I visited a toy maker that wants a mini camera quadcopter with lit guard rings. It is for children from about eight and for families flying in the living room or a calm garden. Retailers keep asking them for a flying camera, and they have none. They plan 200,000 a year.

What they need:
- 65 g ready to fly, so that a bump does little harm.
- It goes whole, nothing folded or taken off, into a packing tray 180 mm wide, 155 mm long and 60 mm deep.
- 6 minutes (0.1 h) of hover on a charge, from one 3.7 V cell, at about 16 W.
- Rotors rated at 31,000 rpm at full throttle, the speed their safety file covers. A finger coming from the side must not meet a blade tip.
- A live picture on a phone. In flight the view swings from level to straight down within 2 seconds.
- It holds height and place by itself over an ordinary floor, and notices a wall ahead.
- On/off and four lit status symbols, all on top.
- A child swaps the battery without tools and can't put it in the wrong way round. It charges outside the craft on their existing USB lead: 4.2 V, 0.4 A, two 1 mm pins 2.0 mm apart.
- It survives falls of 1 m onto a wooden floor.

They mould plastic toys and build their own tools, but their toolroom accepts at most one sideways-moving core in a tool. Assembly is by hand, by people trained in a day, and mixed-up connections are their commonest reject.

Cost aim: 11 euros at the factory gate with battery, without the hand controller.

# The design

**What has to be lifted**

The parts I must buy weigh 35 g: four motors 17.6 g, the cell 11.5 g, the rest about 6 g. Mouldings, circuit board and screws add about 40 g. I therefore size the rotors for 75 g, not the 65 g asked for. Each rotor lifts 18.6 g in the hover. The other load cases are a blocked propeller, a knock on the camera and a 1 m fall.

**Decisions**

1. **Four fixed rings in two pairs.** The rotors stand 92 mm apart across the craft and 66 mm fore and aft. A ring is 67.4 mm across, so front and rear rings merge and stiffen each other. The craft is 159.4 mm wide and 52.5 mm high. It is 135 mm long with the camera level and 137 mm while the camera swings.

2. **A 48 mm propeller, though the tray has room for 58 mm.** At equal thrust, torque grows with diameter and speed falls with its square.
   - 48 mm: 0.82 mN m at 23,000 rpm. At 0.63 mN m/A and 0.14 A idle that is about 1.45 A at 2.24 V, or 3.2 W.
   - 58 mm: 0.99 mN m at 15,800 rpm, 1.7 A at 1.9 V, again 3.2 W.

   The larger one saves nothing, heats the winding more and needs heavier rings.

3. **Brushed coreless motors, driven direct.** A brushless motor lasts longer but needs six switches; four motors need 24 against 4 here. The cost aim decides for brushed. Hover torque is below the motor's lasting 1 mN m. On a fresh cell the rotors would reach 30,900 rpm, almost the rated 31,000, so the controller holds each motor to 2.95 V on average, about 28,500 rpm. Full throttle then takes 1.3 mN m, so it is for bursts. On a full cell a blocked motor could draw up to 4.2 V / 0.5 ohm = 8.4 A through a 3 A plug, so the controller limits it to 2.8 A and stops all four after 0.2 s. Two propellers of each hand, like hands on a diagonal, cancel the torques.

4. **The guard is also the lamp and the structure.** The frame forms each ring's conical underside; a clear cover closes it to a hollow section with the LED strip inside. Strips stuck on the outside of a solid ring would take every knock. Blade tips turn about 3.5 mm below the ring's top edge, and the 53 mm bore leaves them 2.5 mm all round. For this the hubs sit low, 0.9 mm above the motor caps; 3 mm higher, the edge would cover the tips by only 0.5 mm. Three spokes carry each pod. If one 2 mm spoke took the full 0.28 N of thrust alone, its root would see 0.28 N × 26.5 mm / 1.0 mm³ = 7 MPa, against about 30 MPa at which polypropylene yields. A fall on the pods governs: it can bend the spokes by 4 mm before the belly lands, and whether they stand that is to be tested.

5. **Pods are the feet.** They reach the ground 4 mm below the belly. Each motor stands on a ledge, gripped over 13 mm by six crush ribs 0.09 mm tight, and a cap with three snap loops holds its top. Its leads run in a groove under the 3.8 mm wide spoke, pinched between ribs, so they stay out of the propeller.

6. **The tilt servo lies behind the camera.** In line with the tilt axis it would add 15.8 mm beside a 20.4 mm camera and push the nose out over the front rings. Behind it, a 21-tooth pinion drives a sector of a 39-tooth wheel, so the 92° of travel uses 171° of the servo's 180°. The camera weighs about 3.5 g; with all of it at the front face the torque is 0.0035 kg × 9.81 × 22.2 mm = 0.76 mN m, against 8 mN m lasting at the axis. The flat flex leaves through an opening away from the teeth.

7. **The battery slides in from the tail.** A belly hatch would need a separate door and catch. The tail door costs the frame's one permitted side core, and the pack behind the centre balances the camera in front. Lips guide the pack onto its plug, an off-centre rib lets it in one way only, and a sprung latch holds it. A thumb pushes it out through an opening in the belly. The cell has 0.9 mm to swell.

8. **Sensing with small bought parts.** A downward camera and a barometer hold place and height. An infrared pair in the chin looks for walls. A Wi-Fi module serves both cameras.

9. **Plugs that don't interchange between functions.** Motors use flat plugs, 1.6 mm high, at 1.2 mm pitch. Strips, servo and video use another housing, 4.2 mm high, at 1.25 mm with two, three and four pins. The infrared pair, also four pins, uses 1 mm. The front camera's flex is 6 mm wide, the downward camera's 4 mm. Anticlockwise motors have a 1.2 mm shaft and clockwise ones 1 mm, each with its own propeller bore; with one size, either propeller would go on any motor.

10. **Materials by duty.** Polypropylene for frame, shells, caps, propellers and pack, because it bends in a fall and makes a good spring. ABS for the camera housing, which is cemented. Acetal for the pinion, acrylic for the lens cover.

**Making**

- Fifteen kinds of moulding, with walls mostly 0.7 to 1.1 mm. Only the frame's tool has a side core.
- The frame is drawn vertically; in each ring the parting follows the sloping spokes down to the pod.
- Both ring covers are the same part, turned half round: one tool.
- The camera back is drawn along its tilt axis, so the teeth lie in the pull.
- Icon window, barometer foam and cell pad are die cut.
- The top shell is flamed, so that ink holds on it, and the warning about the rotors is pad-printed between window and button.
- The flight board is 31.6 × 55 × 0.8 mm FR4, with the motor plugs forward and the barometer aft.
- Bought: motors, servo, cameras, Wi-Fi module, infrared parts, LED strips, switch, cell, battery connector and 18 identical 1.4 × 4 mm screws.

**Assembly and service**

1. Press in the motors by lead colour, lay the leads, snap on the caps.
2. Stand the LED strips in the rings.
3. Fit downward camera, infrared pair and video board; screw down the flight board with its battery plug and plug in the leads.
4. Drop in the finished camera, then the servo; screw on the pinion; plug in the camera's flex and the servo's lead.
5. Fit the ring covers with eight screws from below, then the nose with two.
6. Push the button onto its switch, fit the top shell with four screws, weld in the window.
7. Press on the propellers, slide in the welded pack, test.

Four screws release the top shell and open the way to the board. Propellers pull off.

**Check against the note**

- 65 g: missed, about 75 g; the larger cell below adds 11.5 g × 0.1 / 0.5 = 2.3 g. Mouldable walls, and the motors and cell that their weight calls for, cost the difference. Would you accept that if the controller caps the flying speed, so that a bump hits no harder?
- Tray: met, 159.4 × 137 × 52.5 mm with the camera at its worst angle, in 180 × 155 × 60 mm.
- 6 minutes: missed by half a minute. 0.5 Ah × 85% / 4.6 A = 5.5 minutes; draining the cell fully would give 6.5. Six minutes take 4.6 A × 0.1 h / 85% = 0.54 Ah; with a tenth more for the added weight it needs a 0.6 Ah cell, in a larger pack, and a timed hover. Between plug and tail there is no length to spare, so the cell would be about 8 mm × 0.6 / 0.5 = 9.6 mm thick; the pack, its door and its latch have to be worked out for that.
- One 3.7 V cell: met. 16 W: to be tested; I estimate 4.6 A at 3.4 V under load.
- 31,000 rpm: to be tested; with the controller's limit of 2.95 V the estimate is 28,500, which leaves 8% for the fastest motor.
- Finger from the side: met for a level finger, by 3.5 mm with the blades at rest; how far they bend up in flight is to be tested. A straight finger has to tip by about 30° over the ring's rounded edge to reach a blade tip; with the blades 3 mm higher, 5° would do. One that reaches 22 mm in still meets the blades at about 8°, and the rotors are open above, and below between the spokes. The top shell and the leaflet therefore warn to keep fingers, hair and faces away from the turning rotors. A warning doesn't stop a child's finger, so what such a strike does has to be measured; if it cuts, the rings need a grille.
- Phone picture: to be tested.
- Level to straight down: range met. At 60°/s it takes 1.5 s, to be tested.
- Holding place, noticing a wall: to be tested.
- Control and four lit symbols on top: met. The LEDs lie 20 mm below the cells under the window, and across that gap each would also light its neighbours' symbols. A cross of thin walls therefore runs down to 0.5 mm above the board, between the battery plug's soldered legs, and leaves no straight line from an LED to another's symbol.
- Battery swap without tools, one way only: met; the latch's force is to be measured. USB lead: met in pin size and pitch, but the pack's socket has no key against a reversed lead. That can start a fire, so the pack's protection board also cuts off on reversed polarity, and your lead can stay as it is; the cut-off is to be tested.
- 1 m falls: to be tested on the pods, a ring and the nose, once the tilt drive has a slip clutch.
- One side core: met. Hand assembly: partly met. No plug fits another function's socket, the front camera's flex doesn't enter the downward camera's socket (the narrower flex does enter the wider socket, but then the front camera can't be plugged in), and a propeller of the wrong hand either won't go on a shaft or turns loose on it. But the four motor leads fit each other's sockets, and both hands of motor fit every corner; lead colours, sorting and the test flight must catch a swap. One hand of motor needs a larger plug that only its own pods and sockets let in; a plug for 2.8 A has to be chosen, and the openings in pods and rings sized for it.
- 11 euros, 200,000 a year: not costed; part prices, cavities per tool and assembly time have to be worked out for that number. Brushed motors, one tool for both ring covers and a single side core serve it.

Trade-offs and open points:
- The tilt drive has no slip clutch, so a hard knock on the camera reaches the servo's gears. This stays open: the level camera stands 1.5 mm ahead of the nose and the rings, so a fall on the nose lands on it. The pinion needs such a clutch.
- The picture isn't stabilised.
- The motors aren't sealed against dust. Their life in a garden is to be tested; if grit stops them, the caps need a seal round the shaft.
- A pack left in after a flight drains at about 0.075 mA: 75 mAh / 0.075 mA = 1,000 h, or six weeks to cut-off.
- Thrust at a cell voltage of 3.7 V is estimated at 115 g, 1.5 times the weight, and needs a thrust stand.

Four changes are not yet in the model that follows: the larger cell with its pack, the larger plug for one hand of motor, the pinion's slip clutch and the printed warning. Before release, the rotors' top speed and a blade's strike on a test finger must be measured, and the pack tried on a reversed charging lead.

design.py (build123d, millimetres) builds the pieces and their assembly, and ends with product, the parts list, where each made piece names the folder of its shop programs. Its other words: bodies: what moves as one, the first standing still; joins: how the copies of a body hold; joints: a tree, each at 0 in the pose drawn; after: joints that move first; holds_by: the pair that keeps a setting, or hand, or load; stops: copies that meet at the end of a range; couples: gears, screws, belts and cables; cables: drawn only; order: each copy with the way it comes from, and how far; show: about six seconds of the product at work; comes_out: pulls right out; limbs: a latch, tab or flap that bends as part of its piece; yearly: how many are made in a year; spec: the ratings, loads, sizes and flows of such a product; drives: what moves each axis; tools: tool points with their payload; balances: it walks, flies, swims or balances. Part 1 of 3:

FILE: design.py
"""Mini camera quadcopter with lit guard rings. The nose points to -y; the craft's left is +x."""

from functools import cache
from math import acos, atan2, cos, degrees, hypot, radians, sin, sqrt, tan

from build123d import *


# Rotors
ROTOR_X, ROTOR_Y = 46, 33
CORNERS = [(1, -1), (-1, -1), (-1, 1), (1, 1)]  # front left, front right, rear right, rear left
BLADE_ANGLES = [41, 137, 45, 141]
SPOKE_ANGLES = [0, 120, 240]  # from straight outboard
WIDE_SPOKE = 120  # points to the middle of the fuselage and carries the motor's leads

# Walls and screws
PP_WALL, SHELL_WALL, COVER_WALL, CAM_WALL, BUTTON_WALL = 0.7, 0.7, 0.7, 0.9, 0.9
DRAFT, RIB_DRAFT, SHUT_OFF = 1, 0.6, 3
GAP, SLACK, JOINT_GAP = 0.1, 0.2, 0.25  # round a part in its pocket; under a catch; between covers and shells
CUT_CORNER_R = 0.5  # corners of the die-cut pieces
SCREW_D, SCREW_LENGTH, SCREW_HEAD_D, SCREW_HEAD_H = 1.4, 4, 2.7, 1.16
PILOT_D, PILOT_DEPTH, CLEAR_D, COUNTERBORE_D, BOSS_D = 1.1, 3.8, 1.8, 3.1, 2.9
BOSS_PLAY = 0.4  # round bosses and pegs in their sockets

# Guard rings
SPLIT_Z = 29.4  # the frame's rim
RING_R, RIM_R, BORE_R = 33.7, 33.4, 26.5
RING_FLOOR_Z, RING_FLOOR_R, SKIRT_Z, RING_TOP_Z = 22.2, 28.7, 25.8, 31.1
RING_LEAN = degrees(atan2(RIM_R - RING_FLOOR_R, SPLIT_Z - RING_FLOOR_Z))
BELL = [(26.6, SKIRT_Z), (26.9, 27.5), (31.5, RING_TOP_Z)]  # radius, height: skirt and bell mouth
COVER_EDGE_R, NOTCH_R = 1.6, 3
WEB_Y, ROOT_BLEND_R = 54.9, 6  # where the rings' roots end, fore and aft, and their blend into the rings
COVER_CUT_R, FLANK_DRAFT = 29.5, 4  # the fuselage's flanks follow the rings
FOOT_ANGLES, FOOT_R, FOOT_D, FOOT_Z = [-61, 42], 31, 4.5, 24
HEAD_SEAT_Z, BOSS_SEAT_Z = 25.3, 26.2
PEG_ANGLES, PEG_R, PEG_D, PEG_Z, SOCKET_D, SOCKET_TOP_Z = [-111, -10], 30.8, 1.3, 27.6, 3.2, 28.7
WEB_PEGS_X = [35, 51]
STRIP_R, STRIP_T, STRIP_Z, STRIP_W, STRIP_GAP = 28.05, 0.55, 23.9, 3.8, 8  # 0402 LEDs, 0.4 high, on 0.15 of flex
CLIP_ANGLES, CLIP_W, CLIP_R, CLIP_Z = [-170, -111, -61, -10, 42, 90], 3.6, 27.55, 26.6

# Motor pods and spokes
POD_Z, POD_TOP_Z, POD_R, POD_TOP_R = 1, 16.3, 5, 5.3
POD_TOE_R, POD_HOLE_R = 3.9, 2.75  # the hole passes the motor's plug
MOTOR_D, MOTOR_LENGTH, MOTOR_Z, SHAFT_D, SHAFT_CCW_D, SHAFT_LENGTH = 8, 20, 2.3, 1, 1.2, 5  # two shafts, so that propellers can't change places
MOTOR_RPM, MOTOR_OHMS, MOTOR_LIMIT = 55000, 0.5, 2.8  # free speed at 3.7 V, winding, amperes that the controller allows
MOTOR_SEAT_H, CRUSH_RIB_W, PRESS = 13, 0.8, 0.09
SPOKE_W, WIDE_SPOKE_W, SPOKE_H, SPOKE_Z, SPOKE_BLEND_R = 2, 3.8, 1.9, 13.9, 1.2
SPOKE_SLOPE = (RING_FLOOR_Z + GAP - SPOKE_Z) / (BORE_R - POD_TOP_R)
GROOVE_W, GROOVE_DEPTH, GROOVE_KNEE_R, GROOVE_END_R = 1.8, 1, 27.55, 29.8
PINCH_R, PINCH_GAP, PLUG_WAY_R, PLUG_WAY_L, PLUG_WAY_W = [12, 22], 1.3, 29.2, 3.6, 4.6
CHANNEL_R, CHANNEL_Z, CHANNEL_W = 6.7, 3.5, 3.4
BARB_Z, BARB_R, BARB_W, BARB_LAND = 14.5, 6.1, 3, 0.5
CAP_H, CAP_R, CAP_HOLE_D, CAP_ROOF, CAP_EDGE_R = 7, 5.6, 3.8, 0.8, 0.6
CAP_WINDOW_W, CAP_WINDOW_R, CAP_WINDOW_Z = 3, 3.7, 4.9
LOOP_W, LOOP_BAR, LOOP_IN, LOOP_OUT, LOOP_LOW, LOOP_FREE_Z, LOOP_HIGH = 5.3, 0.9, 5.7, 6.6, -2.9, 3.9, 5.9

# Propellers; heights from the foot of the stem
PROP_Z, HUB_R, HUB_Z, DOME_Z, STEM_D, PROP_BORE_D, PROP_BORE_CCW_D = 23.2, 4, 1, 4.1, 2.8, 0.93, 1.13
BLADE_EDGE, BLADE_CAMBER, BLADE_TIP_R = 0.25, 0.05, 1
BLADE = [  # radius, leading edge ahead and high, trailing edge behind and high, thickness
    (2.4, 1.0, 4.3, 2.2, 1.9, 1), (6, 1.7, 4.7, 3.8, 1.5, 1), (9.6, 2.1, 4.9, 5.1, 1.3, 1), (13.2, 2.3, 4.8, 5.6, 1.6, 1),
    (16.8, 2.3, 4.6, 4.9, 2.3, 0.9), (20.4, 2.1, 4.4, 3.4, 3.0, 0.8), (24, 1.7, 4.2, 1.6, 3.6, 0.6)]

# Fuselage above the rim
HULL = [  # y, crown height, crease half width, crease height, lean of the side
    (-70, 51.7, 12.6, 50.2, 20), (-55, 52.2, 12.7, 50.7, 20), (-40, 52.5, 12.8, 50.9, 20), (-25, 52.0, 12.8, 50.4, 20),
    (-10, 50.6, 12.8, 48.9, 20), (5, 48.5, 12.5, 46.8, 22), (20, 45.9, 12.1, 44.3, 25), (35, 42.7, 11.6, 41.2, 30),
    (50, 38.6, 10.8, 37.3, 41), (65, 32.7, 9.3, 31.6, 55)]
APRON = [  # y, where the flare leaves the side (x, z), x of its knee
    (-57, 14.3, 35.6, 16.2), (-38, 15.2, 36.6, 18), (-19, 16.8, 37.4, 20.2), (0, 16.2, 37.4, 20.2),
    (19, 15.1, 36.8, 19.2), (38, 13.6, 35.8, 17.6), (57, 11.6, 32.2, 14.6)]
APRON_X, APRON_END_X, APRON_Z = 24, 20.7, 31
CHEEK_X, CHEEK_TOE_IN, CHEEK_Z = 16.6, 3.2, 27.2  # flank at the front rotors' line; its angle in plan; its lower edge
NOSE_Y, NOSE_R, NOSE_TOP_Z, NOSE_KNEE_Z, NOSE_CHIN_Y = -66.7, 9, 51.3, 34, -64.5
NOSE_FACE_X, NOSE_BEVEL, CHEEK_HOLLOW_Y, CHEEK_HOLLOW_Z = 12.6, 24, -62, 47.5
TAIL_Y, TAIL_X, TAIL_CORNER, TAIL_LEAN = 59.3, 10, 32, 14
SEAM_Y, SEAM_LEAN, SEAM_GAP = -17, 6.5, 0.4
TICK_X, TICK_W, TICK_LENGTH, TICK_DEPTH = 5, 0.7, 4.4, 0.25
TONGUE_W, TONGUE_LENGTH = 8, 2.2
BAY_X, BAY_Y, BAY_WALL, POCKET_Y, POCKET_R, SEAT_WALL_Y = 10.8, -33.9, 0.95, -45, 1, -42
POCKET_WALL_Z = 49  # lower edge of the pocket's rear wall
WINDOW_Y, WINDOW_Z, WINDOW_TILT, WINDOW_W, WINDOW_L, WINDOW_T, PLINTH_RIM = 6.3, 48.7, -9.2, 11.6, 18.4, 0.5, 1.3
LIGHT_W, LIGHT_L, BAFFLE_T, BAFFLE_Z, BAFFLE_GAP = 3.9, 6.9, 1.3, 45.6, 0.5  # one cell for each icon; the gap is between the cross below them and the board
BUTTON_Y, BUTTON_Z, BUTTON_TILT, BUTTON_D, BUTTON_PLAY, BUTTON_TRAVEL = 34, 42.9, -13.5, 5.4, 0.3, 0.3
COLLAR_Z, FLANGE_GAP, FLANGE_D, FLANGE_FLAT, PLUNGER_W, PRONG_L = 39.6, 0.4, 7.6, 3.2, 4.2, 2.5
SHELL_SCREWS = [(19, 49.5), (20.5, 0)]
NOSE_SCREW = (19, -49.5)

# Belly
BELLY_Z, BELLY_FLAT_X, BELLY_KNEE_Z, BELLY_X = 4, 13, 9, 17
CHIN_Y, CHIN_SLOPE, CHIN_X, CHIN_TOE_IN, STERN_Y = -18.2, 30.5, 15.3, 5.5, 49
THUMB_Y, THUMB_W, THUMB_L = 23, 13, 38  # opening under the pack's closed floor, where a thumb pushes it out
VIDEO_VENT, VIDEO_VENT_W, VIDEO_VENT_L = (8.8, -13), 3, 8

# Camera; y and z from the tilt axis
TILT_Y, TILT_Z, TILT_RANGE = -46, 37.5, 90
CAM_X, CAM_Z, CAM_CHAMFER, CAM_CORNER_R, CAM_REAR, CAM_END = 10.2, 10.8, 3.2, 2, 2, 2.8
CAM_SHOULDER, CAM_NECK, CAM_FRONT, BEZEL_R = -17.5, -19.4, -22.2, 10
LIGHT_RING_R, LIGHT_RING_W, LIGHT_RING_T, LIGHT_RING_Y = 8.5, 1, 1, -20.9
DISH_Y, LENS_D, LENS_HOLE_D, LENS_Y = -20.6, 4.4, 3, -20.2
LENS_COLLAR_D, LENS_COLLAR_Y = 5.4, -21
LENS_R, LENS_T, LENS_H, ACRYLIC_INDEX = 4.4, 1.15, 1.5, 1.49
GATE_LUG_W, RING_LUG_L, LENS_LUG_L = 1.4, 0.9, 0.3  # lugs behind the light ring and the lens cover, whose free ends carry the gates
CAM_FILLET, MODULE_PLAY = CAM_WALL / 2, 0.2  # inside corners of the camera shell; round the module in its pocket
TRUNNION_D, TRUNNION_X, TRUNNION_PLAY, THRUST_D = 3, 12.6, 0.2, 3.8
MODULE_W, MODULE_BASE, MODULE_BARREL_D, MODULE_H = 8, 2.5, 6, 4.8
DRUM_R, DRUM_X, DRUM_TONGUE_Y, BACK_WALL, FLANGE_IN_R = 10.9, 6.5, -1.5, 1.05, 7.5
TILT_UP, TAB_Y, TAB_Z, LEDGE_Y, LEDGE_X = 2, 12.5, -1.3, 9.8, -8.7  # the shell's tab meets the frame's ledge so many degrees above level
FLEX_X, FLEX_W, FLEX_T, FLEX_ANGLES = -5.2, 6, 0.15, (-55, 50)  # the flat flex, and the opening for it in the back

# Tilt drive
GEAR_MODULE, PINION_TEETH, WHEEL_TEETH, SECTOR_TEETH, GEAR_W, BACKLASH = 0.6, 21, 39, 13, 2.5, 0.1
MESH_ANGLE = 18
GEAR_X = DRUM_X - GEAR_W
CENTRES = GEAR_MODULE * (PINION_TEETH + WHEEL_TEETH) / 2
SERVO_X, SERVO_Y, SERVO_Z = 3.2, TILT_Y + CENTRES * cos(radians(MESH_ANGLE)), TILT_Z + CENTRES * sin(radians(MESH_ANGLE))
SERVO_H, SERVO_W, SERVO_L, SERVO_LUG, SERVO_LUG_X, SERVO_LUG_T = 15.8, 8.2, 16, 2.9, -3, 0.9
SPLINE_D, SPLINE_FLAT, PINION_HUB_D, PINION_FLOOR = 2.9, 1.1, 5, 0.9
CRADLE_X, CRADLE_TOP_Z, CRADLE_POST_L, SERVO_STOP_L, SERVO_STOP_Z = -9.8, 37, 2.4, 2.2, 34

# Battery pack and its bay
FLOOR_Z = BELLY_Z + PP_WALL
PACK_X, PACK_Y, PACK_END_Y, PACK_WALL, PACK_PLAY = 11.3, 2.5, 49.8, 0.7, 0.3
CELL_W, CELL_L, CELL_T, CELL_Y, CELL_PLAY, CELL_SWELL = 20, 37, 8, 11.7, 0.5, 0.9  # an 802035 cell with its protection board
LATCH_W, LATCH_T, LATCH_ROOT_Y, LATCH_END_Y, LATCH_SLOT, LATCH_CATCH, LATCH_ANGLE = 12, 1.7, 43, 58, 1, 0.8, 6
BEAM_L, BEAM_T, LATCH_STOP = 4, 2.55, 1.25  # the lid's beam at the latch's root; the latch's stroke at the tail wall. It frees at about 4 N
PACK_TOP_Z = FLOOR_Z + PACK_WALL + CELL_T + CELL_SWELL + BEAM_T
STERN_LEAN = degrees(atan2(TAIL_Y - STERN_Y, SPLIT_Z - BELLY_Z))
LATCH_Y = STERN_Y + (PACK_TOP_Z + PACK_PLAY - BELLY_Z) * tan(radians(STERN_LEAN)) - PP_WALL / cos(radians(STERN_LEAN)) - PACK_PLAY
KEY_X, KEY_W, KEY_H = 8.7, 0.8, 1.2  # one rib on the lid, off centre, so that the pack passes the door one way only
GRIPS_Y, GRIP_W, GRIP_L, GRIP_DEPTH = [7.4, 9.6], 1.2, 9, 0.5
STOP_X, STOP_L, STOP_H = 6.2, 6.5, 2.2
PAD_W, PAD_L, PAD_T, PAD_Y = 16, 8, 4, 26
GUIDE_Y, DOOR_Y, GUIDE_PLAY, LIP_X, LIP_H = 5, 44, 0.2, 9.8, 0.9
GUIDE_POSTS = [(GUIDE_Y, 9), (23, 27), (40, TAIL_Y)]
PLUG_W, PLUG_H, PLUG_L, PLUG_Z, PLUG_EAR, SOCKET_L = 6, 4.4, 4, 9.4, 1, 6
PIN_PITCH, PIN_D, PIN_LENGTH, PIN_LEAD_IN, FUNNEL = 2, 1, 3.5, 0.3, 0.4
PLUG_Y = PACK_Y - PACK_PLAY - PLUG_L  # its back

# Boards and sensors
BOARD_X, BOARD_Y, BOARD_END_Y, BOARD_Z, BOARD_T, BOARD_CORNER_R = 15.8, -14, 41, 25, 0.8, 2
BOARD_HOLES, BOARD_REST_Y = [(-13.6, -11.5), (13.6, 38.5)], 14  # screws on one diagonal; ribs carry the other, and the middle
BOARD_TOP_Z = BOARD_Z + BOARD_T
SWITCH_W, SWITCH_H, SWITCH_STEM_D, SWITCH_FOOT, SWITCH_TOP = 4.5, 2.5, 2.3, 1, 7
BAROMETER, FOAM_W, FOAM_T = (-8, 36.5), 5, 3
HEADER_PITCH, HEADER_H, HEADER_X, HEADER_Y = 1.25, 4.2, 13, -11.2  # 1.25 mm wire-to-board plugs
LEAD_BEND_R = 2.2
MOTOR_PLUG_PITCH, MOTOR_PLUG_H, MOTOR_LEAD_D = 1.2, 1.6, 0.7  # Pico-EZmate plugs of 3 A on AWG 28 leads
MOTOR_HEADER_Y, STRIP_HEADER_Y = {-1: -6.2, 1: 10.3}, {-1: -0.7, 1: 4.8}  # front, rear
SERVO_HEADER_X, IR_HEADER_X, VIDEO_HEADER_X = -8, -0.7, 7.2
IR_HEADER_PITCH = 1  # JST SH, so that the infrared and the video lead, with four wires each, can't change places
BATTERY_PADS, LEG_HOLE_D = [(2.3, PLUG_Y + 1), (-2.3, PLUG_Y + 1)], 1.15
ANTENNA_PAD = (8, 39)
FLOW_CAMERA_Y, FLOW_HOLE_D = -12, 4
FLOW_FLEX_W = 4  # narrower than the front camera's flex, which therefore doesn't enter its socket
FLOW_NOTCH_W = FLOW_FLEX_W + 0.6  # the downward camera's flex leaves its pocket here, lying flat
VIDEO_W, VIDEO_L, VIDEO_T = 22, 17, 0.8
VIDEO_SCREW, VIDEO_PEG = VIDEO_HOLES = [(8.8, -6), (-8.8, -6)]
FLOW_SOCKET_X, FLEX_SOCKET_Y = 3, -18.5
VIDEO_Z = FLOOR_Z + MODULE_H + 0.2
IR_X, IR_Y, IR_Z, IR_D, IR_FLANGE, IR_SLOT_Y = 5.5, -25.6, 11.2, 3, 1, -32.6

STAND = (Align.CENTER, Align.CENTER, Align.MIN)


def slope(angle):
    return tan(radians(angle))


def polar(r, angle):
    return r * cos(radians(angle)), r * sin(radians(angle))


def on_ring(corner, r, angle, z=0):
    """A place on one ring, its x pointing away from the motor. Angles run from outboard toward the craft's waist."""
    sx, sy = corner
    dx, dy = polar(r, angle)
    turn = degrees(atan2(-sy * sin(radians(angle)), sx * cos(radians(angle))))
    return Location((sx * (ROTOR_X + dx), sy * (ROTOR_Y - dy), z), turn)


def on_rings(r=0, angles=(0,), z=0, corners=CORNERS):
    return [on_ring(corner, r, angle, z) for corner in corners for angle in angles]


def both_sides(points):
    return [(side * x, y) for x, y in points for side in (1, -1)]


def block(x0, x1, y0, y1, z0, z1):
    return Solid.make_box(abs(x1 - x0), abs(y1 - y0), abs(z1 - z0), Plane((min(x0, x1), min(y0, y1), min(z0, z1))))


def rib(x0, x1, y0, y1, root, tip, draft=RIB_DRAFT):
    """A drafted block along z, with the given sizes at its tip."""
    grow = abs(tip - root) * slope(draft)
    with BuildPart() as part:
        with BuildSketch(Plane(((x0 + x1) / 2, (y0 + y1) / 2, root), (1, 0, 0), (0, 0, tip - root))):
            Rectangle(abs(x1 - x0) + 2 * grow, abs(y1 - y0) + 2 * grow)
        extrude(amount=abs(tip - root), taper=draft)
    return part.part


def post(x, y, d, root, tip, draft=RIB_DRAFT):
    """A drafted pin along z, d across at its tip."""
    height, plane = abs(tip - root), Plane((x, y, tip), (1, 0, 0), (0, 0, root - tip))
    return Solid.make_cone(d / 2, d / 2 + height * slope(draft), height, plane) if draft else Solid.make_cylinder(d / 2, height, plane)


def turned(points, plane=Plane.XZ, axis=Axis.Z):
    """A body of revolution from its half section."""
    with BuildPart() as part:
        with BuildSketch(plane):
            with BuildLine():
                Polyline(*points, close=True)
            make_face()
        revolve(axis=axis)
    return part.part


def prism(points, plane, start, end):
    """A polygon in the plane, drawn along its normal from start to end."""
    with BuildPart() as part:
        with BuildSketch(plane.offset(start)):
            with BuildLine():
                Polyline(*points, close=True)
            make_face()
        extrude(amount=end - start, dir=plane.z_dir)
    return part.part


def facet(point, heading, rise, inset=0):
    """The plane of a flat face: its outward normal has this heading from +x and this rise above the level."""
    normal = Vector(*polar(cos(radians(rise)), heading), sin(radians(rise)))
    return Plane(Vector(point) - normal * inset, z_dir=normal)


def facets(point, heading, rise, inset=0):
    """The same face on the left and on the right."""
    return [facet(point, heading, rise, inset), facet((-point[0], *point[1:]), 180 - heading, rise, inset)]


def ring_outline(r):
    """The outboard edge of one pair of rings at radius r: the notch between them, and where its arcs meet theirs."""
    notch_x = ROTOR_X + sqrt((RING_R + NOTCH_R) ** 2 - ROTOR_Y**2)
    share = r / (RING_R + NOTCH_R)
    return (notch_x - (RING_R + NOTCH_R - r), 0), (ROTOR_X + (notch_x - ROTOR_X) * share, ROTOR_Y * (1 - share))


# ---------------------------------------------------------------- Frame


@cache
def tray(inset=0):
    """The conical underside of the four rings and their webs, as one body."""
    shift = inset / cos(radians(RING_LEAN))
    r, end = RIM_R - shift, WEB_Y - shift
    notch, meet = ring_outline(r)
    root = (ROTOR_X - sqrt(r**2 - (end - ROTOR_Y) ** 2), end)
    with BuildPart() as part:
        with BuildSketch(Plane.XY.offset(SPLIT_Z)) as plan:
            with BuildLine():
                for sx in (1, -1):
                    ThreePointArc((sx * meet[0], -meet[1]), (sx * notch[0], 0), (sx * meet[0], meet[1]))
                for sx, sy in CORNERS:
                    ThreePointArc((sx * meet[0], sy * meet[1]), (sx * ROTOR_X, sy * (ROTOR_Y + r)), (sx * root[0], sy * end))
                for sy in (1, -1):
                    Line((-root[0], sy * end), (root[0], sy * end))
            make_face()
            fillet([corner for corner in plan.vertices() if abs(corner.X) < ROTOR_X / 2], ROOT_BLEND_R + shift)
        wall = part.pending_faces[0]
        underside = wall if wall.normal_at().Z < 0 else -wall
        extrude(underside, amount=SPLIT_Z - RING_FLOOR_Z - inset, taper=RING_LEAN)
    return part.part


@cache
def belly(inset=0):
    """The faceted lower fuselage."""
    chine = degrees(atan2(BELLY_X - BELLY_FLAT_X, BELLY_KNEE_Z - BELLY_Z))
    faces = [
        *facets((BELLY_X, 0, BELLY_KNEE_Z), 0, -DRAFT, inset),
        *facets((BELLY_X, 0, BELLY_KNEE_Z), 0, -chine, inset),
        *facets((CHIN_X, -WEB_Y, SPLIT_Z), -CHIN_TOE_IN, -DRAFT, inset),
        *facets((TAIL_X, TAIL_Y, SPLIT_Z), 90 - TAIL_CORNER, -17, inset),
        facet((0, CHIN_Y, BELLY_Z), -90, CHIN_SLOPE - 90, inset),
        facet((0, -WEB_Y - GAP, SPLIT_Z), -90, -DRAFT, inset),
        facet((0, STERN_Y, BELLY_Z), 90, -STERN_LEAN, inset)]
    with BuildPart() as part:
        add(block(-2 * BELLY_X, 2 * BELLY_X, -2 * WEB_Y, 2 * WEB_Y, BELLY_Z + inset, SPLIT_Z))
        for face in faces:
            split(bisect_by=face, keep=Keep.BOTTOM)
    return part.part


def spoke_z(r):
    """Height of the spokes' underside."""
    return SPOKE_Z + (r - POD_TOP_R) * SPOKE_SLOPE


def spoke(width):
    inner, outer = POD_TOP_R - 1.2, BORE_R + 0.6
    lean = SPOKE_H * slope(3)
    with BuildPart() as blends:
        reach, y = POD_TOP_R - GAP / 2 + SPOKE_BLEND_R, width / 2 - 1.5 * lean + SPOKE_BLEND_R
        x, half = sqrt(reach**2 - y**2), y * (1 - SPOKE_BLEND_R / reach)
        add(prism([(inner, spoke_z(inner)), (x, spoke_z(x)), (x, spoke_z(x) + SPOKE_H), (inner, spoke_z(inner) + SPOKE_H)], Plane.XZ, -half, half))
        add([post(x, side * y, 2 * SPOKE_BLEND_R, POD_Z, SPLIT_Z, 0) for side in (1, -1)], mode=Mode.SUBTRACT)
    with BuildPart() as part:
        with BuildSketch(Plane.YZ.offset(inner)):
            with Locations((0, spoke_z(inner))):
                Polygon((-width / 2, 0), (width / 2, 0), (width / 2 - lean, SPOKE_H), (lean - width / 2, SPOKE_H), align=None)
        run = Vector(outer - inner, 0, spoke_z(outer) - spoke_z(inner))
        extrude(amount=run.length, dir=run.normalized())
        add(blends.part)
    return part.part


@cache
def wire_groove():
    """The way of a motor's leads: under the pod, up its side, along the wide spoke and into the web."""
    top = spoke_z(GROOVE_KNEE_R) + GROOVE_DEPTH
    path = [(0, -1), (0, MOTOR_Z), (POD_R + GAP, MOTOR_Z), (POD_TOP_R + GAP, spoke_z(POD_TOP_R) + GROOVE_DEPTH),
            (GROOVE_KNEE_R, top), (GROOVE_END_R, top), (GROOVE_END_R + 1.3, -1)]
    half = GROOVE_W / 2
    with BuildPart() as part:
        add(prism(path, Plane.XZ, -GROOVE_W, GROOVE_W))
        add(prism([(-half - GAP, -1), (half + GAP, -1), (half - 0.2, top + 1), (0.2 - half, top + 1)], Plane.YZ, -1, RING_R), mode=Mode.INTERSECT)
        # Ribs that pinch the leads, and the opening that passes their plug
        add([post(r, side * (PINCH_GAP + CRUSH_RIB_W) / 2, CRUSH_RIB_W, 0, top, 0) for r in PINCH_R for side in (1, -1)], mode=Mode.SUBTRACT)
        add(rib(PLUG_WAY_R, PLUG_WAY_R + PLUG_WAY_L, -PLUG_WAY_W / 2, PLUG_WAY_W / 2, RING_FLOOR_Z - 1, top - 2 * SLACK, SHUT_OFF))
    return part.part


@cache
def pod():
    """A motor pod with its three spokes, barbs and wire channel; the wide spoke lies along +x."""
    seat_r, seat_top = (MOTOR_D - PRESS) / 2, MOTOR_Z + MOTOR_SEAT_H
    with BuildPart() as between_ribs:
        add(turned([(0, MOTOR_Z), (POD_R - PP_WALL, MOTOR_Z), (POD_TOP_R - PP_WALL, POD_TOP_Z), (0, POD_TOP_Z)]))
        with PolarLocations(0, 6, 30):
            add(rib(POD_HOLE_R, POD_TOP_R, -CRUSH_RIB_W / 2 + GAP, CRUSH_RIB_W / 2 - GAP, MOTOR_Z - 1, POD_TOP_Z + 1), mode=Mode.SUBTRACT)
    with BuildPart() as part:
        add(turned([(0, 0), (POD_TOE_R - GAP, 0), (POD_TOE_R, POD_Z), (POD_R - 0.5, POD_Z), (POD_R, POD_Z + 0.5),
                    (POD_TOP_R, BARB_Z), (POD_TOP_R, POD_TOP_Z), (0, POD_TOP_Z)]))
        add(spoke(WIDE_SPOKE_W))
        with Locations(*[Rot(Z=angle) for angle in SPOKE_ANGLES[1:]]):
            add(spoke(SPOKE_W))
        with Locations(*[Rot(Z=angle + 60) for angle in SPOKE_ANGLES]):
            add(prism([(POD_TOP_R - 0.5, BARB_Z), (BARB_R, BARB_Z), (BARB_R, BARB_Z + BARB_LAND), (POD_TOP_R - 0.5, POD_TOP_Z - GAP)],
                      Plane.XZ, -BARB_W / 2, BARB_W / 2))
        add(post(CHANNEL_R - CHANNEL_W / 2, 0, CHANNEL_W, spoke_z(CHANNEL_R) + 0.3, CHANNEL_Z))
        # Seat for an 8 x 20 coreless motor: a ledge, and six crush ribs as long as the pod, with their lead-in
        add(turned([(0, -1), (POD_HOLE_R, -1), (POD_HOLE_R, MOTOR_Z), (seat_r, MOTOR_Z), (seat_r, seat_top), (POD_TOP_R - PP_WALL - GAP, POD_TOP_Z), (0, POD_TOP_Z)]), mode=Mode.SUBTRACT)
        add(between_ribs.part, mode=Mode.SUBTRACT)
    return part.part


def camera_bay(grow=0, top=SPLIT_Z):
    return rib(-BAY_X - grow, BAY_X + grow, 2 * NOSE_Y, BAY_Y + grow, 0, top, DRAFT)


def guide(side):
    """A lip over the pack's edge, unbroken from the door to the plug, on three posts that guide the pack's side."""
    x, under = PACK_X + GUIDE_PLAY, PACK_TOP_Z + GUIDE_PLAY
    top, lean = under + LIP_H, (under + LIP_H - BELLY_Z) * slope(SHUT_OFF)
    section = [(side * u, z) for u, z in ((x - SLACK, BELLY_Z), (x + PP_WALL + lean, BELLY_Z), (x + PP_WALL, top), (x - SLACK, top))]
    with BuildPart() as part:
        add([rib(-BELLY_X, BELLY_X, start, end, 0, top + 1) for start, end in GUIDE_POSTS])
        add(prism(section, Plane.XZ, -TAIL_Y, 0), mode=Mode.INTERSECT)
        add(rib(side * LIP_X, side * (x - GAP / 2), GUIDE_Y + GAP, TAIL_Y, under - GAP, top))
    return part.part


def guide_window(side):
    """The room under the lip, and the opening in the floor through which it is moulded."""
    return rib(side * (LIP_X - GAP), side * (PACK_X + GUIDE_PLAY), GUIDE_Y - 0.3, DOOR_Y + GAP, 0, PACK_TOP_Z + GUIDE_PLAY, SHUT_OFF)


def battery_door(end=STERN_Y + 20):
    """It flares outward from the guides, and has a notch for the pack's key."""
    x, top = PACK_X + GUIDE_PLAY, PACK_TOP_Z + GUIDE_PLAY
    left, right = KEY_X - KEY_W / 2 - PACK_PLAY, KEY_X + KEY_W / 2 + PACK_PLAY
    with BuildPart() as part:
        with BuildSketch(Plane.XZ.offset(-DOOR_Y)):
            Polygon((-x, FLOOR_Z), (x, FLOOR_Z), (x, top), (right, top), (right, top + KEY_H), (left, top + KEY_H), (left, top), (-x, top), align=None)
        extrude(-part.pending_faces[0] if part.pending_faces[0].normal_at().Y < 0 else part.pending_faces[0], amount=end - DOOR_Y, taper=-RIB_DRAFT)
    return part.part


def frame_screws():
    """Where screws pass up through the frame: under each foot, and into the shells."""
    feet = [(place.position.X, place.position.Y) for place in on_rings(FOOT_R, FOOT_ANGLES)]
    return feet, both_sides([*SHELL_SCREWS, NOSE_SCREW])


def counterbore(x, y):
    return post(x, y, COUNTERBORE_D, RING_FLOOR_Z - 0.5, HEAD_SEAT_Z)


def peg_places(corners=CORNERS):
    sides = sorted({sx for sx, _ in corners})
    return [(p.position.X, p.position.Y) for p in on_rings(PEG_R, PEG_ANGLES, corners=corners)] + [(sx * x, 0) for sx in sides for x in WEB_PEGS_X]


def floor_fittings():
    """Posts, pockets, guides and forks that stand on the belly's floor."""
    pocket = MODULE_W / 2 + GAP
    rim = pocket + PP_WALL
    with BuildPart() as flow_pocket:
        add(rib(-rim, rim, FLOW_CAMERA_Y - rim, FLOW_CAMERA_Y + rim, BELLY_Z, VIDEO_Z))
        add(rib(-pocket, pocket, FLOW_CAMERA_Y - pocket, FLOW_CAMERA_Y + pocket, VIDEO_Z + 1, BELLY_Z), mode=Mode.SUBTRACT)
        add(rib(-FLOW_NOTCH_W / 2, FLOW_NOTCH_W / 2, FLOW_CAMERA_Y - rim - 1, FLOW_CAMERA_Y, VIDEO_Z + 1, VIDEO_Z - 2), mode=Mode.SUBTRACT)
    with BuildPart() as plug_fork:
        # The battery plug comes down with the board; its ears enter these slots, which take the pack's push and pull
        ear, seat, back, front = PLUG_W / 2 + PLUG_EAR + GAP, PLUG_Z - PLUG_H / 2 - PACK_PLAY, PLUG_Y - GAP, PLUG_Y + PLUG_EAR + GAP
        top = seat + 2.9
        add(rib(-ear - PP_WALL, ear + PP_WALL, back - PP_WALL, front + PP_WALL, BELLY_Z, top))
        add(block(-ear, ear, back, front, seat, 2 * PLUG_Z), mode=Mode.SUBTRACT)
        add(rib(-ear, ear, back, front, top, top - 0.5, 30), mode=Mode.SUBTRACT)
        add(rib(-PLUG_W / 2 - SLACK, PLUG_W / 2 + SLACK, PLUG_Y - 2, PACK_Y, 2 * PLUG_Z, BELLY_Z), mode=Mode.SUBTRACT)
    fittings = [camera_bay(BAY_WALL), flow_pocket.part, plug_fork.part]
    fittings += [*(post(x, y, BOSS_D, BELLY_Z, VIDEO_Z) for x, y in VIDEO_HOLES), post(*VIDEO_PEG, CLEAR_D - SLACK, VIDEO_Z, VIDEO_Z + 2 * VIDEO_T)]
    for x, y in BOARD_HOLES:
        fittings += [post(x, y, BOSS_D, BELLY_Z, BOARD_Z), rib(x, x * 1.3, y - PP_WALL / 2, y + PP_WALL / 2, BELLY_Z, RING_FLOOR_Z + PP_WALL / 2)]
    for side, y in [(1, BOARD_REST_Y), (-1, BOARD_REST_Y), *((-x / abs(x), y) for x, y in BOARD_HOLES)]:
        fittings.append(rib(side * (BOARD_X - 1.3), side * (BELLY_X + 0.5), y - PP_WALL / 2, y + PP_WALL / 2, BELLY_Z, BOARD_Z))
    for side in (1, -1):
        with BuildPart() as infrared_fork:
            add(rib(side * (IR_X - IR_D + 0.5), side * (IR_X + IR_D - 0.5), IR_Y - PP_WALL - 2 * GAP, IR_Y - GAP, BELLY_Z, IR_Z + 0.5))
            with Locations((side * IR_X, IR_Y, IR_Z)):
                Cylinder((IR_D - PRESS) / 2, 4, rotation=(90, 0, 0), mode=Mode.SUBTRACT)
        fittings += [
            infrared_fork.part,
            rib(side * (IR_X - PP_WALL / 2), side * (IR_X + PP_WALL / 2), IR_Y + IR_FLANGE + GAP, IR_Y + IR_FLANGE + 1.6, BELLY_Z, IR_Z),
            rib(side * (STOP_X - PP_WALL / 2), side * (STOP_X + PP_WALL / 2), PACK_Y - STOP_L, PACK_Y + GAP / 2, BELLY_Z, FLOOR_Z + STOP_H),
            guide(side)]
    return fittings


def ring_fittings():
    """The rings' inner walls, the lugs that the LED strips lie against, screw seats and peg sockets."""
    feet, shell_screws = frame_screws()
    wall = post(0, 0, 2 * (BORE_R + GAP + PP_WALL), RING_FLOOR_Z, SKIRT_Z, DRAFT)
    with BuildPart() as lug:
        add(prism([(BORE_R + 0.5, RING_FLOOR_Z), (STRIP_R - GAP / 2, RING_FLOOR_Z), (STRIP_R - GAP, CLIP_Z), (CLIP_R, CLIP_Z), (CLIP_R, SKIRT_Z - GAP), (BORE_R + 0.5, SKIRT_Z - GAP)],
                  Plane.XZ, -CLIP_W, CLIP_W))
        add(rib(0, RING_R, -CLIP_W / 2, CLIP_W / 2, RING_FLOOR_Z, CLIP_Z + 1), mode=Mode.INTERSECT)
    return [*(place * wall for place in on_rings()), *(place * lug.part for place in on_rings(0, CLIP_ANGLES)),
            *(post(x, y, FOOT_D - GAP, RING_FLOOR_Z, BOSS_SEAT_Z) for x, y in feet + shell_screws),
            *(post(x, y, SOCKET_D, RING_FLOOR_Z, SOCKET_TOP_Z) for x, y in peg_places())]


def tilt_supports():
    """The walls that carry the trunnion seats, the camera's stop, and the servo's cradle."""
    foot, back = SERVO_Z + SERVO_W / 2 - SERVO_L, SERVO_Y + SERVO_W / 2 + GAP
    rise = (TILT_Z - SPLIT_Z) * slope(RIB_DRAFT)
    wall_back, servo_end = BAY_Y + BAY_WALL - rise - GAP / 2, SERVO_X - SERVO_H - GAP
    ledge_z = TILT_Z + TAB_Z - TAB_Y * slope(TILT_UP)
    with BuildPart() as end_stop:
        # The servo lies between this rib and the one beside its lug, so it stays put when the pinion is pushed on and screwed
        add(rib(servo_end - SERVO_STOP_L, servo_end, SERVO_Y - PP_WALL / 2, SERVO_Y + PP_WALL / 2, BELLY_Z, SERVO_STOP_Z))
        split(bisect_by=facet((servo_end, 0, SERVO_STOP_Z - 1.5), 0, 30), keep=Keep.BOTTOM)
        add(rib(-BELLY_X, servo_end - 1, SERVO_Y - PP_WALL / 2 + GAP, SERVO_Y + PP_WALL / 2 - GAP, BELLY_Z, RING_FLOOR_Z + PP_WALL / 2))
        add(belly(PP_WALL / 2).fuse(block(-BELLY_X, 0, BAY_Y, 0, SPLIT_Z - 1, TILT_Z)), mode=Mode.INTERSECT)
    with BuildPart() as part:
        for x in (CRADLE_X, SERVO_X + SERVO_LUG_X + GAP):
            add(rib(x + GAP / 2, x + PP_WALL, BAY_Y + BAY_WALL - 0.2, back + 0.6, BELLY_Z, foot))
            add(rib(x, x + PP_WALL + GAP, back, back + CRADLE_POST_L, BELLY_Z, CRADLE_TOP_Z))
        split(bisect_by=facet((0, CHIN_Y, BELLY_Z), -90, CHIN_SLOPE - 90, PP_WALL / 2), keep=Keep.BOTTOM)
        add(end_stop.part)
        add(rib(-BAY_X - 0.5, SERVO_X - 1, BAY_Y + rise, wall_back, SPLIT_Z, ledge_z))
        add(rib(-BAY_X - 0.4, LEDGE_X, TILT_Y + LEDGE_Y, BAY_Y + 0.4, SPLIT_Z, ledge_z))
        for side in (1, -1):
            add(rib(side * (BAY_X + rise), side * (BAY_X + BAY_WALL - rise), 0.4 - WEB_Y, wall_back - GAP, SPLIT_Z, TILT_Z))
        with Locations((0, TILT_Y, TILT_Z)):
            Cylinder((TRUNNION_D + TRUNNION_PLAY) / 2, 2 * TRUNNION_X, rotation=(0, 90, 0), mode=Mode.SUBTRACT)
    return part.part


def infrared_slots():
    return [rib(x - IR_D / 2 - GAP, x + IR_D / 2 + GAP, IR_SLOT_Y, IR_Y - PP_WALL - 4 * GAP, IR_Z + 3, BELLY_Z) for x in (IR_X, -IR_X)]


@cache
def make_frame():
    feet, shell_screws = frame_screws()
    screws = feet + shell_screws
    with BuildPart() as room:
        add([tray(PP_WALL), belly(PP_WALL)])
        add(ring_fittings() + floor_fittings(), mode=Mode.SUBTRACT)
    with BuildPart() as vents:
        with BuildSketch(Plane.XY.offset(BELLY_Z - 1)):
            with Locations((0, THUMB_Y)):
                RectangleRounded(THUMB_W, THUMB_L, 3)
            with Locations(*both_sides([VIDEO_VENT])):
                SlotOverall(VIDEO_VENT_L, VIDEO_VENT_W, 90)
            with Locations((0, FLOW_CAMERA_Y)):
                Circle(FLOW_HOLE_D / 2)
        extrude(amount=2)
    with BuildPart() as frame:
        add([tray(), belly(), *(post(x, y, FOOT_D, SPLIT_Z, FOOT_Z, DRAFT) for x, y in feet)])
        # The four bores and the camera bay
        add([camera_bay(), *(place * post(0, 0, 2 * BORE_R, SKIRT_Z + 1, RING_FLOOR_Z, 1.5) for place in on_rings())], mode=Mode.SUBTRACT)
        add(room.part, mode=Mode.SUBTRACT)
        add([tilt_supports(), *(place * pod() for place in on_rings(0, [WIDE_SPOKE]))])
        add([
            *(place * wire_groove() for place in on_rings(0, [WIDE_SPOKE])),
            *(counterbore(x, y) for x, y in screws),
            *(post(x, y, CLEAR_D, BOSS_SEAT_Z, HEAD_SEAT_Z, 0) for x, y in screws),
            *(post(x, y, BOSS_D + BOSS_PLAY, SPLIT_Z + 1, BOSS_SEAT_Z) for x, y in screws),
            *(post(x, y, PEG_D + BOSS_PLAY, SOCKET_TOP_Z, PEG_Z - 2 * GAP if y else RING_FLOOR_Z + PP_WALL + GAP, 0) for x, y in peg_places()),
            *(post(x, y, PILOT_D, BOARD_Z, BOARD_Z - PILOT_DEPTH, 0) for x, y in BOARD_HOLES),
            post(*VIDEO_SCREW, PILOT_D, VIDEO_Z, VIDEO_Z - PILOT_DEPTH, 0),
            battery_door(), guide_window(1), guide_window(-1), *infrared_slots(), vents.part], mode=Mode.SUBTRACT)
    return frame.part


# ---------------------------------------------------------------- Ring covers


def shell_plan(inset=0):
    """The outline that the two upper shells take between the ring covers."""
    wide, narrow = APRON_X - inset, APRON_END_X - inset
    half = [(narrow, -2 * WEB_Y), (narrow, -ROTOR_Y - 6), (wide, 6 - ROTOR_Y), (wide, ROTOR_Y - 6), (narrow, ROTOR_Y + 6), (narrow, 2 * WEB_Y)]
    return prism(half + [(-x, y) for x, y in half[::-1]], Plane.XY, RING_FLOOR_Z - 5, 2 * SPLIT_Z)


@cache
def cover_body(inset=0):
    """One pair of rings from above, as a full body: rounded outside, bell-mouthed inside."""
    r, top = RING_R - inset, RING_TOP_Z - inset
    skirt, throat, crown = [(x + inset * cos(radians(lean)), z - inset * sin(radians(lean))) for (x, z), lean in zip(BELL, (0, 12, 90))]
    notch, meet = ring_outline(r)
    with BuildPart() as part:
        with BuildSketch(Plane.XY.offset(SPLIT_Z)):
            with BuildLine():
                ThreePointArc((meet[0], -meet[1]), notch, meet)
                for sy in (1, -1):
                    ThreePointArc((meet[0], sy * meet[1]), (ROTOR_X, sy * (ROTOR_Y + r)), (ROTOR_X - r, sy * ROTOR_Y))
                Line((ROTOR_X - r, -ROTOR_Y), (ROTOR_X - r, ROTOR_Y))
            make_face()
        extrude(amount=top - SPLIT_Z, dir=(0, 0, 1))
        fillet(part.edges().group_by(Axis.Z)[-1], COVER_EDGE_R - inset)
        with Locations((ROTOR_X, ROTOR_Y, SKIRT_Z), (ROTOR_X, -ROTOR_Y, SKIRT_Z)):
            Cylinder(crown[0], SPLIT_Z - SKIRT_Z, align=STAND)
        for y in (ROTOR_Y, -ROTOR_Y):
            with BuildSketch(Plane((ROTOR_X, y, 0), (1, 0, 0), (0, -1, 0))):
                with BuildLine():
                    Polyline(crown, (crown[0], top + 1), (0, top + 1), (0, SKIRT_Z), skirt, throat)
                    TangentArc(crown, throat, tangent=(-1, 0))
                make_face()
            revolve(axis=Axis((ROTOR_X, y, 0), (0, 0, 1)), mode=Mode.SUBTRACT)
    return part.part


@cache
def make_ring_cover():
    pair = [(1, -1), (1, 1)]
    with BuildPart() as inboard:
        add(shell_plan(-JOINT_GAP))
        with Locations(*on_rings(corners=pair)):
            Cylinder(COVER_CUT_R + GAP - JOINT_GAP, 2 * SPLIT_Z, align=STAND, mode=Mode.SUBTRACT)
    with BuildPart() as cover:
        add(cover_body())
        add(cover_body(COVER_WALL), mode=Mode.SUBTRACT)
        add(inboard.part, mode=Mode.SUBTRACT)
        roof = RING_TOP_Z - 0.6 * COVER_WALL
        with Locations(*on_rings(FOOT_R, FOOT_ANGLES, corners=pair)):
            add(post(0, 0, BOSS_D, roof - GAP, BOSS_SEAT_Z))
            with Locations((0, 0, BOSS_SEAT_Z)):
                Cylinder(PILOT_D / 2, PILOT_DEPTH, align=STAND, mode=Mode.SUBTRACT)
        add([post(x, y, PEG_D, roof, PEG_Z) for x, y in peg_places(pair)])
    return cover.part


# ---------------------------------------------------------------- Top shell and nose


def hull(inset):
    """The crowned back and the two leaning sides."""
    low, roof = CHEEK_Z - 2, radians(14)
    with BuildPart() as part:
        for y, crown, x, z, lean in HULL:
            side = radians(lean)
            x -= inset * (cos(roof) - sin(side)) / cos(side + roof)
            z -= inset * (cos(side) - sin(roof)) / cos(side + roof) * (1.06 if y > 30 else 1)
            foot = x + (z - low) * tan(side)
            with BuildSketch(Plane.XZ.offset(-y)):
                with BuildLine():
                    ThreePointArc((-x, z), (0, crown - inset * (1.06 if y > 30 else 1.01)), (x, z))
                    Polyline((x, z), (foot, low), (-foot, low), (-x, z))
                make_face()
        loft()
    return part.part


def apron(inset):
    """The flare by which the fuselage runs into the rings."""
    low, edge, level = CHEEK_Z - 1, APRON_X + 1, APRON_Z - inset
    with BuildPart() as part:
        for y, x, z, knee in APRON:
            x, z, knee = x - 0.85 * inset, z - 0.55 * inset, knee - 0.6 * inset
            with BuildSketch(Plane.XZ.offset(-y)):
                with BuildLine():
                    for side in (1, -1):
                        Bezier((side * x, z), (side * knee, level), (side * edge, level))
                    Line((-x, z), (x, z))
                    Polyline((edge, level), (edge, low), (-edge, low), (-edge, level))
                make_face()
        loft()
        add(shell_plan(inset), mode=Mode.INTERSECT)
        for end in (1, -1):
            split(bisect_by=facet((0, end * WEB_Y, SPLIT_Z), end * 90, 3, inset), keep=Keep.BOTTOM)
    return part.part


def root_blends(end):
    """The hollow curves in which the flare's front (-1) or rear (1) edge runs out to the ring covers."""
    x, y = ROTOR_X - sqrt((RING_R + ROOT_BLEND_R) ** 2 - (WEB_Y + ROOT_BLEND_R - ROTOR_Y) ** 2), WEB_Y + ROOT_BLEND_R - GAP / 2
    root = WEB_Y - (SHELL_WALL if end > 0 else SHELL_WALL / 2)  # inside the flare's end wall, which stands further in at the tail
    with BuildPart() as part:
        for side in (1, -1):
            add(block(side * (x - 0.5), side * APRON_END_X, end * root, end * y, SPLIT_Z, APRON_Z - GAP))
            add(post(side * x, end * y, 2 * ROOT_BLEND_R, APRON_Z, SPLIT_Z, SHUT_OFF), mode=Mode.SUBTRACT)
    return part.part


def nose_round(inset):
    """What is cut from the cheeks' fronts: their round profile and its bevel."""
    r, front, top = NOSE_R - inset, NOSE_Y + inset, NOSE_TOP_Z - inset
    face, back, low = NOSE_FACE_X - 0.65 * inset, NOSE_Y + NOSE_R, CHEEK_Z - 12
    lean = (top - r - NOSE_KNEE_Z) * slope(SHUT_OFF)
    chin = front + (NOSE_KNEE_Z - low) * (NOSE_CHIN_Y - NOSE_Y) / (NOSE_KNEE_Z - CHEEK_Z)
    with BuildPart() as kept:
        for x, less in ((-face - 3.4, 3.4 / slope(NOSE_BEVEL)), (-face, 0), (face, 0), (face + 3.4, 3.4 / slope(NOSE_BEVEL))):
            with BuildSketch(Plane.YZ.offset(x)):
                with BuildLine():
                    RadiusArc((front + less + lean, top - r), (back + lean, top - less), r - less)
                    Polyline((back + lean, top - less), (POCKET_Y, top - less), (POCKET_Y, low), (chin + less, low),
                             (front + less, NOSE_KNEE_Z), (front + less + lean, top - r))
                make_face()
        loft(ruled=True)
    with BuildPart() as part:
        add(block(-APRON_X, APRON_X, 2 * NOSE_Y, back, low + 1, 2 * SPLIT_Z))
        add(kept.part, mode=Mode.SUBTRACT)
    return part.part

@cache
def skin(inset=0):
    """The whole upper fuselage as a full body, reaching below the rim; with an inset, the room inside it."""
    flank_x = CHEEK_X - inset
    lean, toe = slope(FLANK_DRAFT), slope(CHEEK_TOE_IN)
    with BuildPart() as flank:
        add(block(BAY_X, 2 * APRON_X, 2 * NOSE_Y, -ROTOR_Y, CHEEK_Z - 3, 2 * SPLIT_Z))
        split(bisect_by=Plane((flank_x, -ROTOR_Y, SPLIT_Z), z_dir=(1, -toe, lean)), keep=Keep.TOP)
    with BuildPart() as part:
        add(hull(inset))
        add([flank.part, flank.part.mirror(Plane.YZ)], mode=Mode.SUBTRACT)
        if inset < SHELL_WALL:
            add(nose_round(inset), mode=Mode.SUBTRACT)
        else:
            for face in (facet((0, CHEEK_HOLLOW_Y, SPLIT_Z), -90, DRAFT), facet((0, CHEEK_HOLLOW_Y, CHEEK_HOLLOW_Z), -90, 45),
                         *facets((NOSE_FACE_X, NOSE_CHIN_Y, CHEEK_Z), -NOSE_BEVEL, RIB_DRAFT, inset)):
                split(bisect_by=face, keep=Keep.BOTTOM)
        add(apron(inset))
        with Locations(*on_rings()):
            add(post(0, 0, 2 * (COVER_CUT_R + GAP + inset - 6 * lean), 2 * SPLIT_Z, SPLIT_Z - 6, FLANK_DRAFT), mode=Mode.SUBTRACT)
        split(bisect_by=facet((0, TAIL_Y, SPLIT_Z), 90, TAIL_LEAN, inset), keep=Keep.BOTTOM)
        corners = [block(side * TAIL_X / 2, side * 2 * APRON_X, WEB_Y - inset - 0.4, 2 * TAIL_Y, 0, 2 * SPLIT_Z).split(face, Keep.TOP)
                   for side, face in zip((1, -1), facets((TAIL_X, TAIL_Y, SPLIT_Z), 90 - TAIL_CORNER, TAIL_LEAN, inset))]
        add(corners, mode=Mode.SUBTRACT)
    return part.part


def seam(shift):
    """The plane between nose and top shell; its normal points aft."""
    return facet((0, SEAM_Y + shift, SPLIT_Z), 90, -SEAM_LEAN)


def window_plane():
    return Plane((0, WINDOW_Y, WINDOW_Z), (1, 0, 0), (0, -sin(radians(WINDOW_TILT)), cos(radians(WINDOW_TILT))))


def icon_cells():
    return [(sx * (LIGHT_W + BAFFLE_T) / 2, WINDOW_Y + sy * (LIGHT_L + BAFFLE_T) / 2) for sx, sy in CORNERS]


def shell_bosses(places):
    with BuildPart() as part:
        add([post(x, y, BOSS_D, APRON_Z + 3, BOSS_SEAT_Z) for x, y in places])
        add(skin(SHELL_WALL / 2), mode=Mode.INTERSECT)
        with Locations(*[(x, y, BOSS_SEAT_Z) for x, y in places]):
            Cylinder(PILOT_D / 2, PILOT_DEPTH, align=STAND, mode=Mode.SUBTRACT)
    return part.part


@cache
def make_top_shell():
    collar_d, key_y = BUTTON_D + 2 * BUTTON_PLAY, BUTTON_Y - FLANGE_FLAT - BUTTON_PLAY
    with BuildPart() as inside:
        # Light baffle under the window, and the button's collar and key with their lead-ins
        half_w, half_l = LIGHT_W + 1.5 * BAFFLE_T, LIGHT_L + 1.5 * BAFFLE_T
        add(rib(-half_w, half_w, WINDOW_Y - half_l, WINDOW_Y + half_l, WINDOW_Z + 3, BAFFLE_Z))
        # The cross that parts the LEDs' light from the board up; it passes between the battery plug's legs
        half_t, foot = SHELL_WALL / 2, BOARD_TOP_Z + BAFFLE_GAP
        add(rib(-half_t, half_t, WINDOW_Y - half_l + 0.3, WINDOW_Y + half_l - 0.3, BAFFLE_Z + 0.5, foot))
        add(rib(0.3 - half_w, half_w - 0.3, WINDOW_Y - half_t, WINDOW_Y + half_t, BAFFLE_Z + 0.5, foot))
        add(post(0, BUTTON_Y, collar_d + 2 * BUTTON_WALL, BUTTON_Z + 2, COLLAR_Z))
        key = rib(-2, 2, key_y - SHELL_WALL, key_y, BUTTON_Z + 2, COLLAR_Z - 2)
        add(key.split(facet((0, key_y, COLLAR_Z - 1.4), 90, -30), Keep.BOTTOM))
        add(skin(SHELL_WALL / 2), mode=Mode.INTERSECT)
    with BuildPart() as shell:
        add(skin())
        with BuildSketch(window_plane()):
            RectangleRounded(WINDOW_W + 2 * PLINTH_RIM, WINDOW_L + 2 * PLINTH_RIM, 1.6)
        with BuildSketch(window_plane().offset(-1.2)):
            RectangleRounded(WINDOW_W + 2 * PLINTH_RIM + 1.6, WINDOW_L + 2 * PLINTH_RIM + 1.6, 2.4)
        loft(ruled=True)
        add(skin(SHELL_WALL), mode=Mode.SUBTRACT)
        split(bisect_by=Plane.XY.offset(SPLIT_Z), keep=Keep.TOP)
        split(bisect_by=seam(SEAM_GAP / 2), keep=Keep.TOP)
        add(inside.part)
        add([root_blends(1), shell_bosses(both_sides(SHELL_SCREWS))])
        with BuildSketch(window_plane().offset(-WINDOW_T)):
            RectangleRounded(WINDOW_W + 3 * GAP, WINDOW_L + 3 * GAP, 0.6)
        extrude(amount=2, taper=-12, mode=Mode.SUBTRACT)
        add([rib(x - LIGHT_W / 2, x + LIGHT_W / 2, y - LIGHT_L / 2, y + LIGHT_L / 2, BAFFLE_Z - 1, WINDOW_Z + 3) for x, y in icon_cells()], mode=Mode.SUBTRACT)
        add(post(0, BUTTON_Y, collar_d - GAP, COLLAR_Z - 2, BUTTON_Z + 2), mode=Mode.SUBTRACT)
        add(post(0, BUTTON_Y, collar_d - SLACK, COLLAR_Z, COLLAR_Z + 0.7, 30), mode=Mode.SUBTRACT)
    return shell.part


@cache
def make_nose():
    seam_top = SEAM_Y + (HULL[4][1] - SPLIT_Z) * slope(SEAM_LEAN)
    servo_top, lug_x = SERVO_Z + SERVO_W / 2, SERVO_X + SERVO_LUG_X
    with BuildPart() as inside:
        for side in (1, -1):
            # Inner walls of the cheeks
            add(rib(side * BAY_X, side * (BAY_X + SHELL_WALL + GAP), NOSE_Y - 1, SEAT_WALL_Y, 2 * SPLIT_Z, CHEEK_Z - 1))
            add(rib(side * (BAY_X + 0.5), side * CHEEK_X, NOSE_Y - 1, SEAT_WALL_Y - 0.5, 2 * SPLIT_Z, CHEEK_HOLLOW_Z))
        # The pocket's rear wall, relieved where the camera's tab and teeth pass
        for x0, x1, z in ((LEDGE_X, GEAR_X - 0.6, POCKET_WALL_Z), (DRUM_X + 0.6, BAY_X + 0.4, POCKET_WALL_Z), (-BAY_X - 0.4, BAY_X + 0.3, TILT_Z + TAB_Y + 0.6)):
            add(rib(x0, x1, POCKET_Y - 0.3, POCKET_Y + SHELL_WALL + GAP, 2 * SPLIT_Z, z))
        # Ribs that hold the servo's case down; two of them guide the flex, and a bar between these grips it
        for x in (lug_x + 0.5, lug_x - SERVO_LUG_T - 0.5 - SHELL_WALL, CRADLE_X):
            add(rib(x, x + SHELL_WALL, SERVO_Y - 3, SERVO_Y + 3, 2 * SPLIT_Z, servo_top + 1.5 * GAP))
        add(rib(CRADLE_X + 0.4, lug_x - SERVO_LUG_T - 0.9, SERVO_Y - SHELL_WALL / 2, SERVO_Y + SHELL_WALL / 2, 2 * SPLIT_Z, servo_top + FLEX_T + GAP))
        add(skin(SHELL_WALL / 2), mode=Mode.INTERSECT)
        add(rib(-BAY_X - 2, BAY_X + 2, 0.2 - WEB_Y, SEAT_WALL_Y + 1, CHEEK_Z - 2, TILT_Z, 1.5), mode=Mode.SUBTRACT)
    with BuildPart() as tongue:
        # It reaches under the top shell, which holds the nose's rear edge down
        add(block(-TONGUE_W / 2, TONGUE_W / 2, seam_top - 2.5, seam_top + TONGUE_LENGTH, SPLIT_Z, 2 * SPLIT_Z))
        add(skin(SHELL_WALL / 2), mode=Mode.INTERSECT)
        add(hull(2 * SHELL_WALL + 2 * GAP), mode=Mode.SUBTRACT)
        add(block(-TONGUE_W, TONGUE_W, 2 * SEAM_Y, 0, SPLIT_Z, 2 * SPLIT_Z).split(seam(-SEAM_GAP / 2), Keep.TOP) - hull(SHELL_WALL + GAP / 2), mode=Mode.SUBTRACT)
    with BuildPart() as nose:
        add(skin())
        add(skin(SHELL_WALL), mode=Mode.SUBTRACT)
        add(inside.part)
        split(bisect_by=Plane.XY.offset(CHEEK_Z), keep=Keep.TOP)
        add(block(-2 * APRON_X, 2 * APRON_X, -WEB_Y - 2 * GAP, 2 * WEB_Y, 0, SPLIT_Z), mode=Mode.SUBTRACT)
        split(bisect_by=seam(-SEAM_GAP / 2), keep=Keep.BOTTOM)
        add(tongue.part)
        add([root_blends(-1), shell_bosses(both_sides([NOSE_SCREW]))])
        # The camera's pocket, open at the top and front
        with BuildSketch(Plane.XY.offset(2 * SPLIT_Z)):
            with Locations((0, POCKET_Y - BAY_X * 2)):
                RectangleRounded(2 * (BAY_X - 0.25), BAY_X * 4, POCKET_R)
        extrude(amount=-2 * SPLIT_Z + CHEEK_Z - 1, taper=-RIB_DRAFT, mode=Mode.SUBTRACT)
        with Locations((0, TILT_Y, TILT_Z)):
            Cylinder((TRUNNION_D + TRUNNION_PLAY) / 2, 2 * TRUNNION_X, rotation=(0, 90, 0), mode=Mode.SUBTRACT)
        for x in (TICK_X, -TICK_X):
            add(block(x - TICK_W / 2, x + TICK_W / 2, seam_top - TICK_LENGTH, 0, SPLIT_Z, 2 * SPLIT_Z) - hull(TICK_DEPTH), mode=Mode.SUBTRACT)
    return nose.part


@cache
def make_window():
    with BuildPart() as window:
        with BuildSketch():
            RectangleRounded(WINDOW_W, WINDOW_L, CUT_CORNER_R)
        extrude(amount=WINDOW_T)
    return window.part


def button_face():
    """The plane of the button's face; the button's own origin is the top of the switch's stem."""
    return Plane((0, 0, BUTTON_Z - BOARD_TOP_Z - SWITCH_TOP), (1, 0, 0), (0, -sin(radians(BUTTON_TILT)), cos(radians(BUTTON_TILT))))
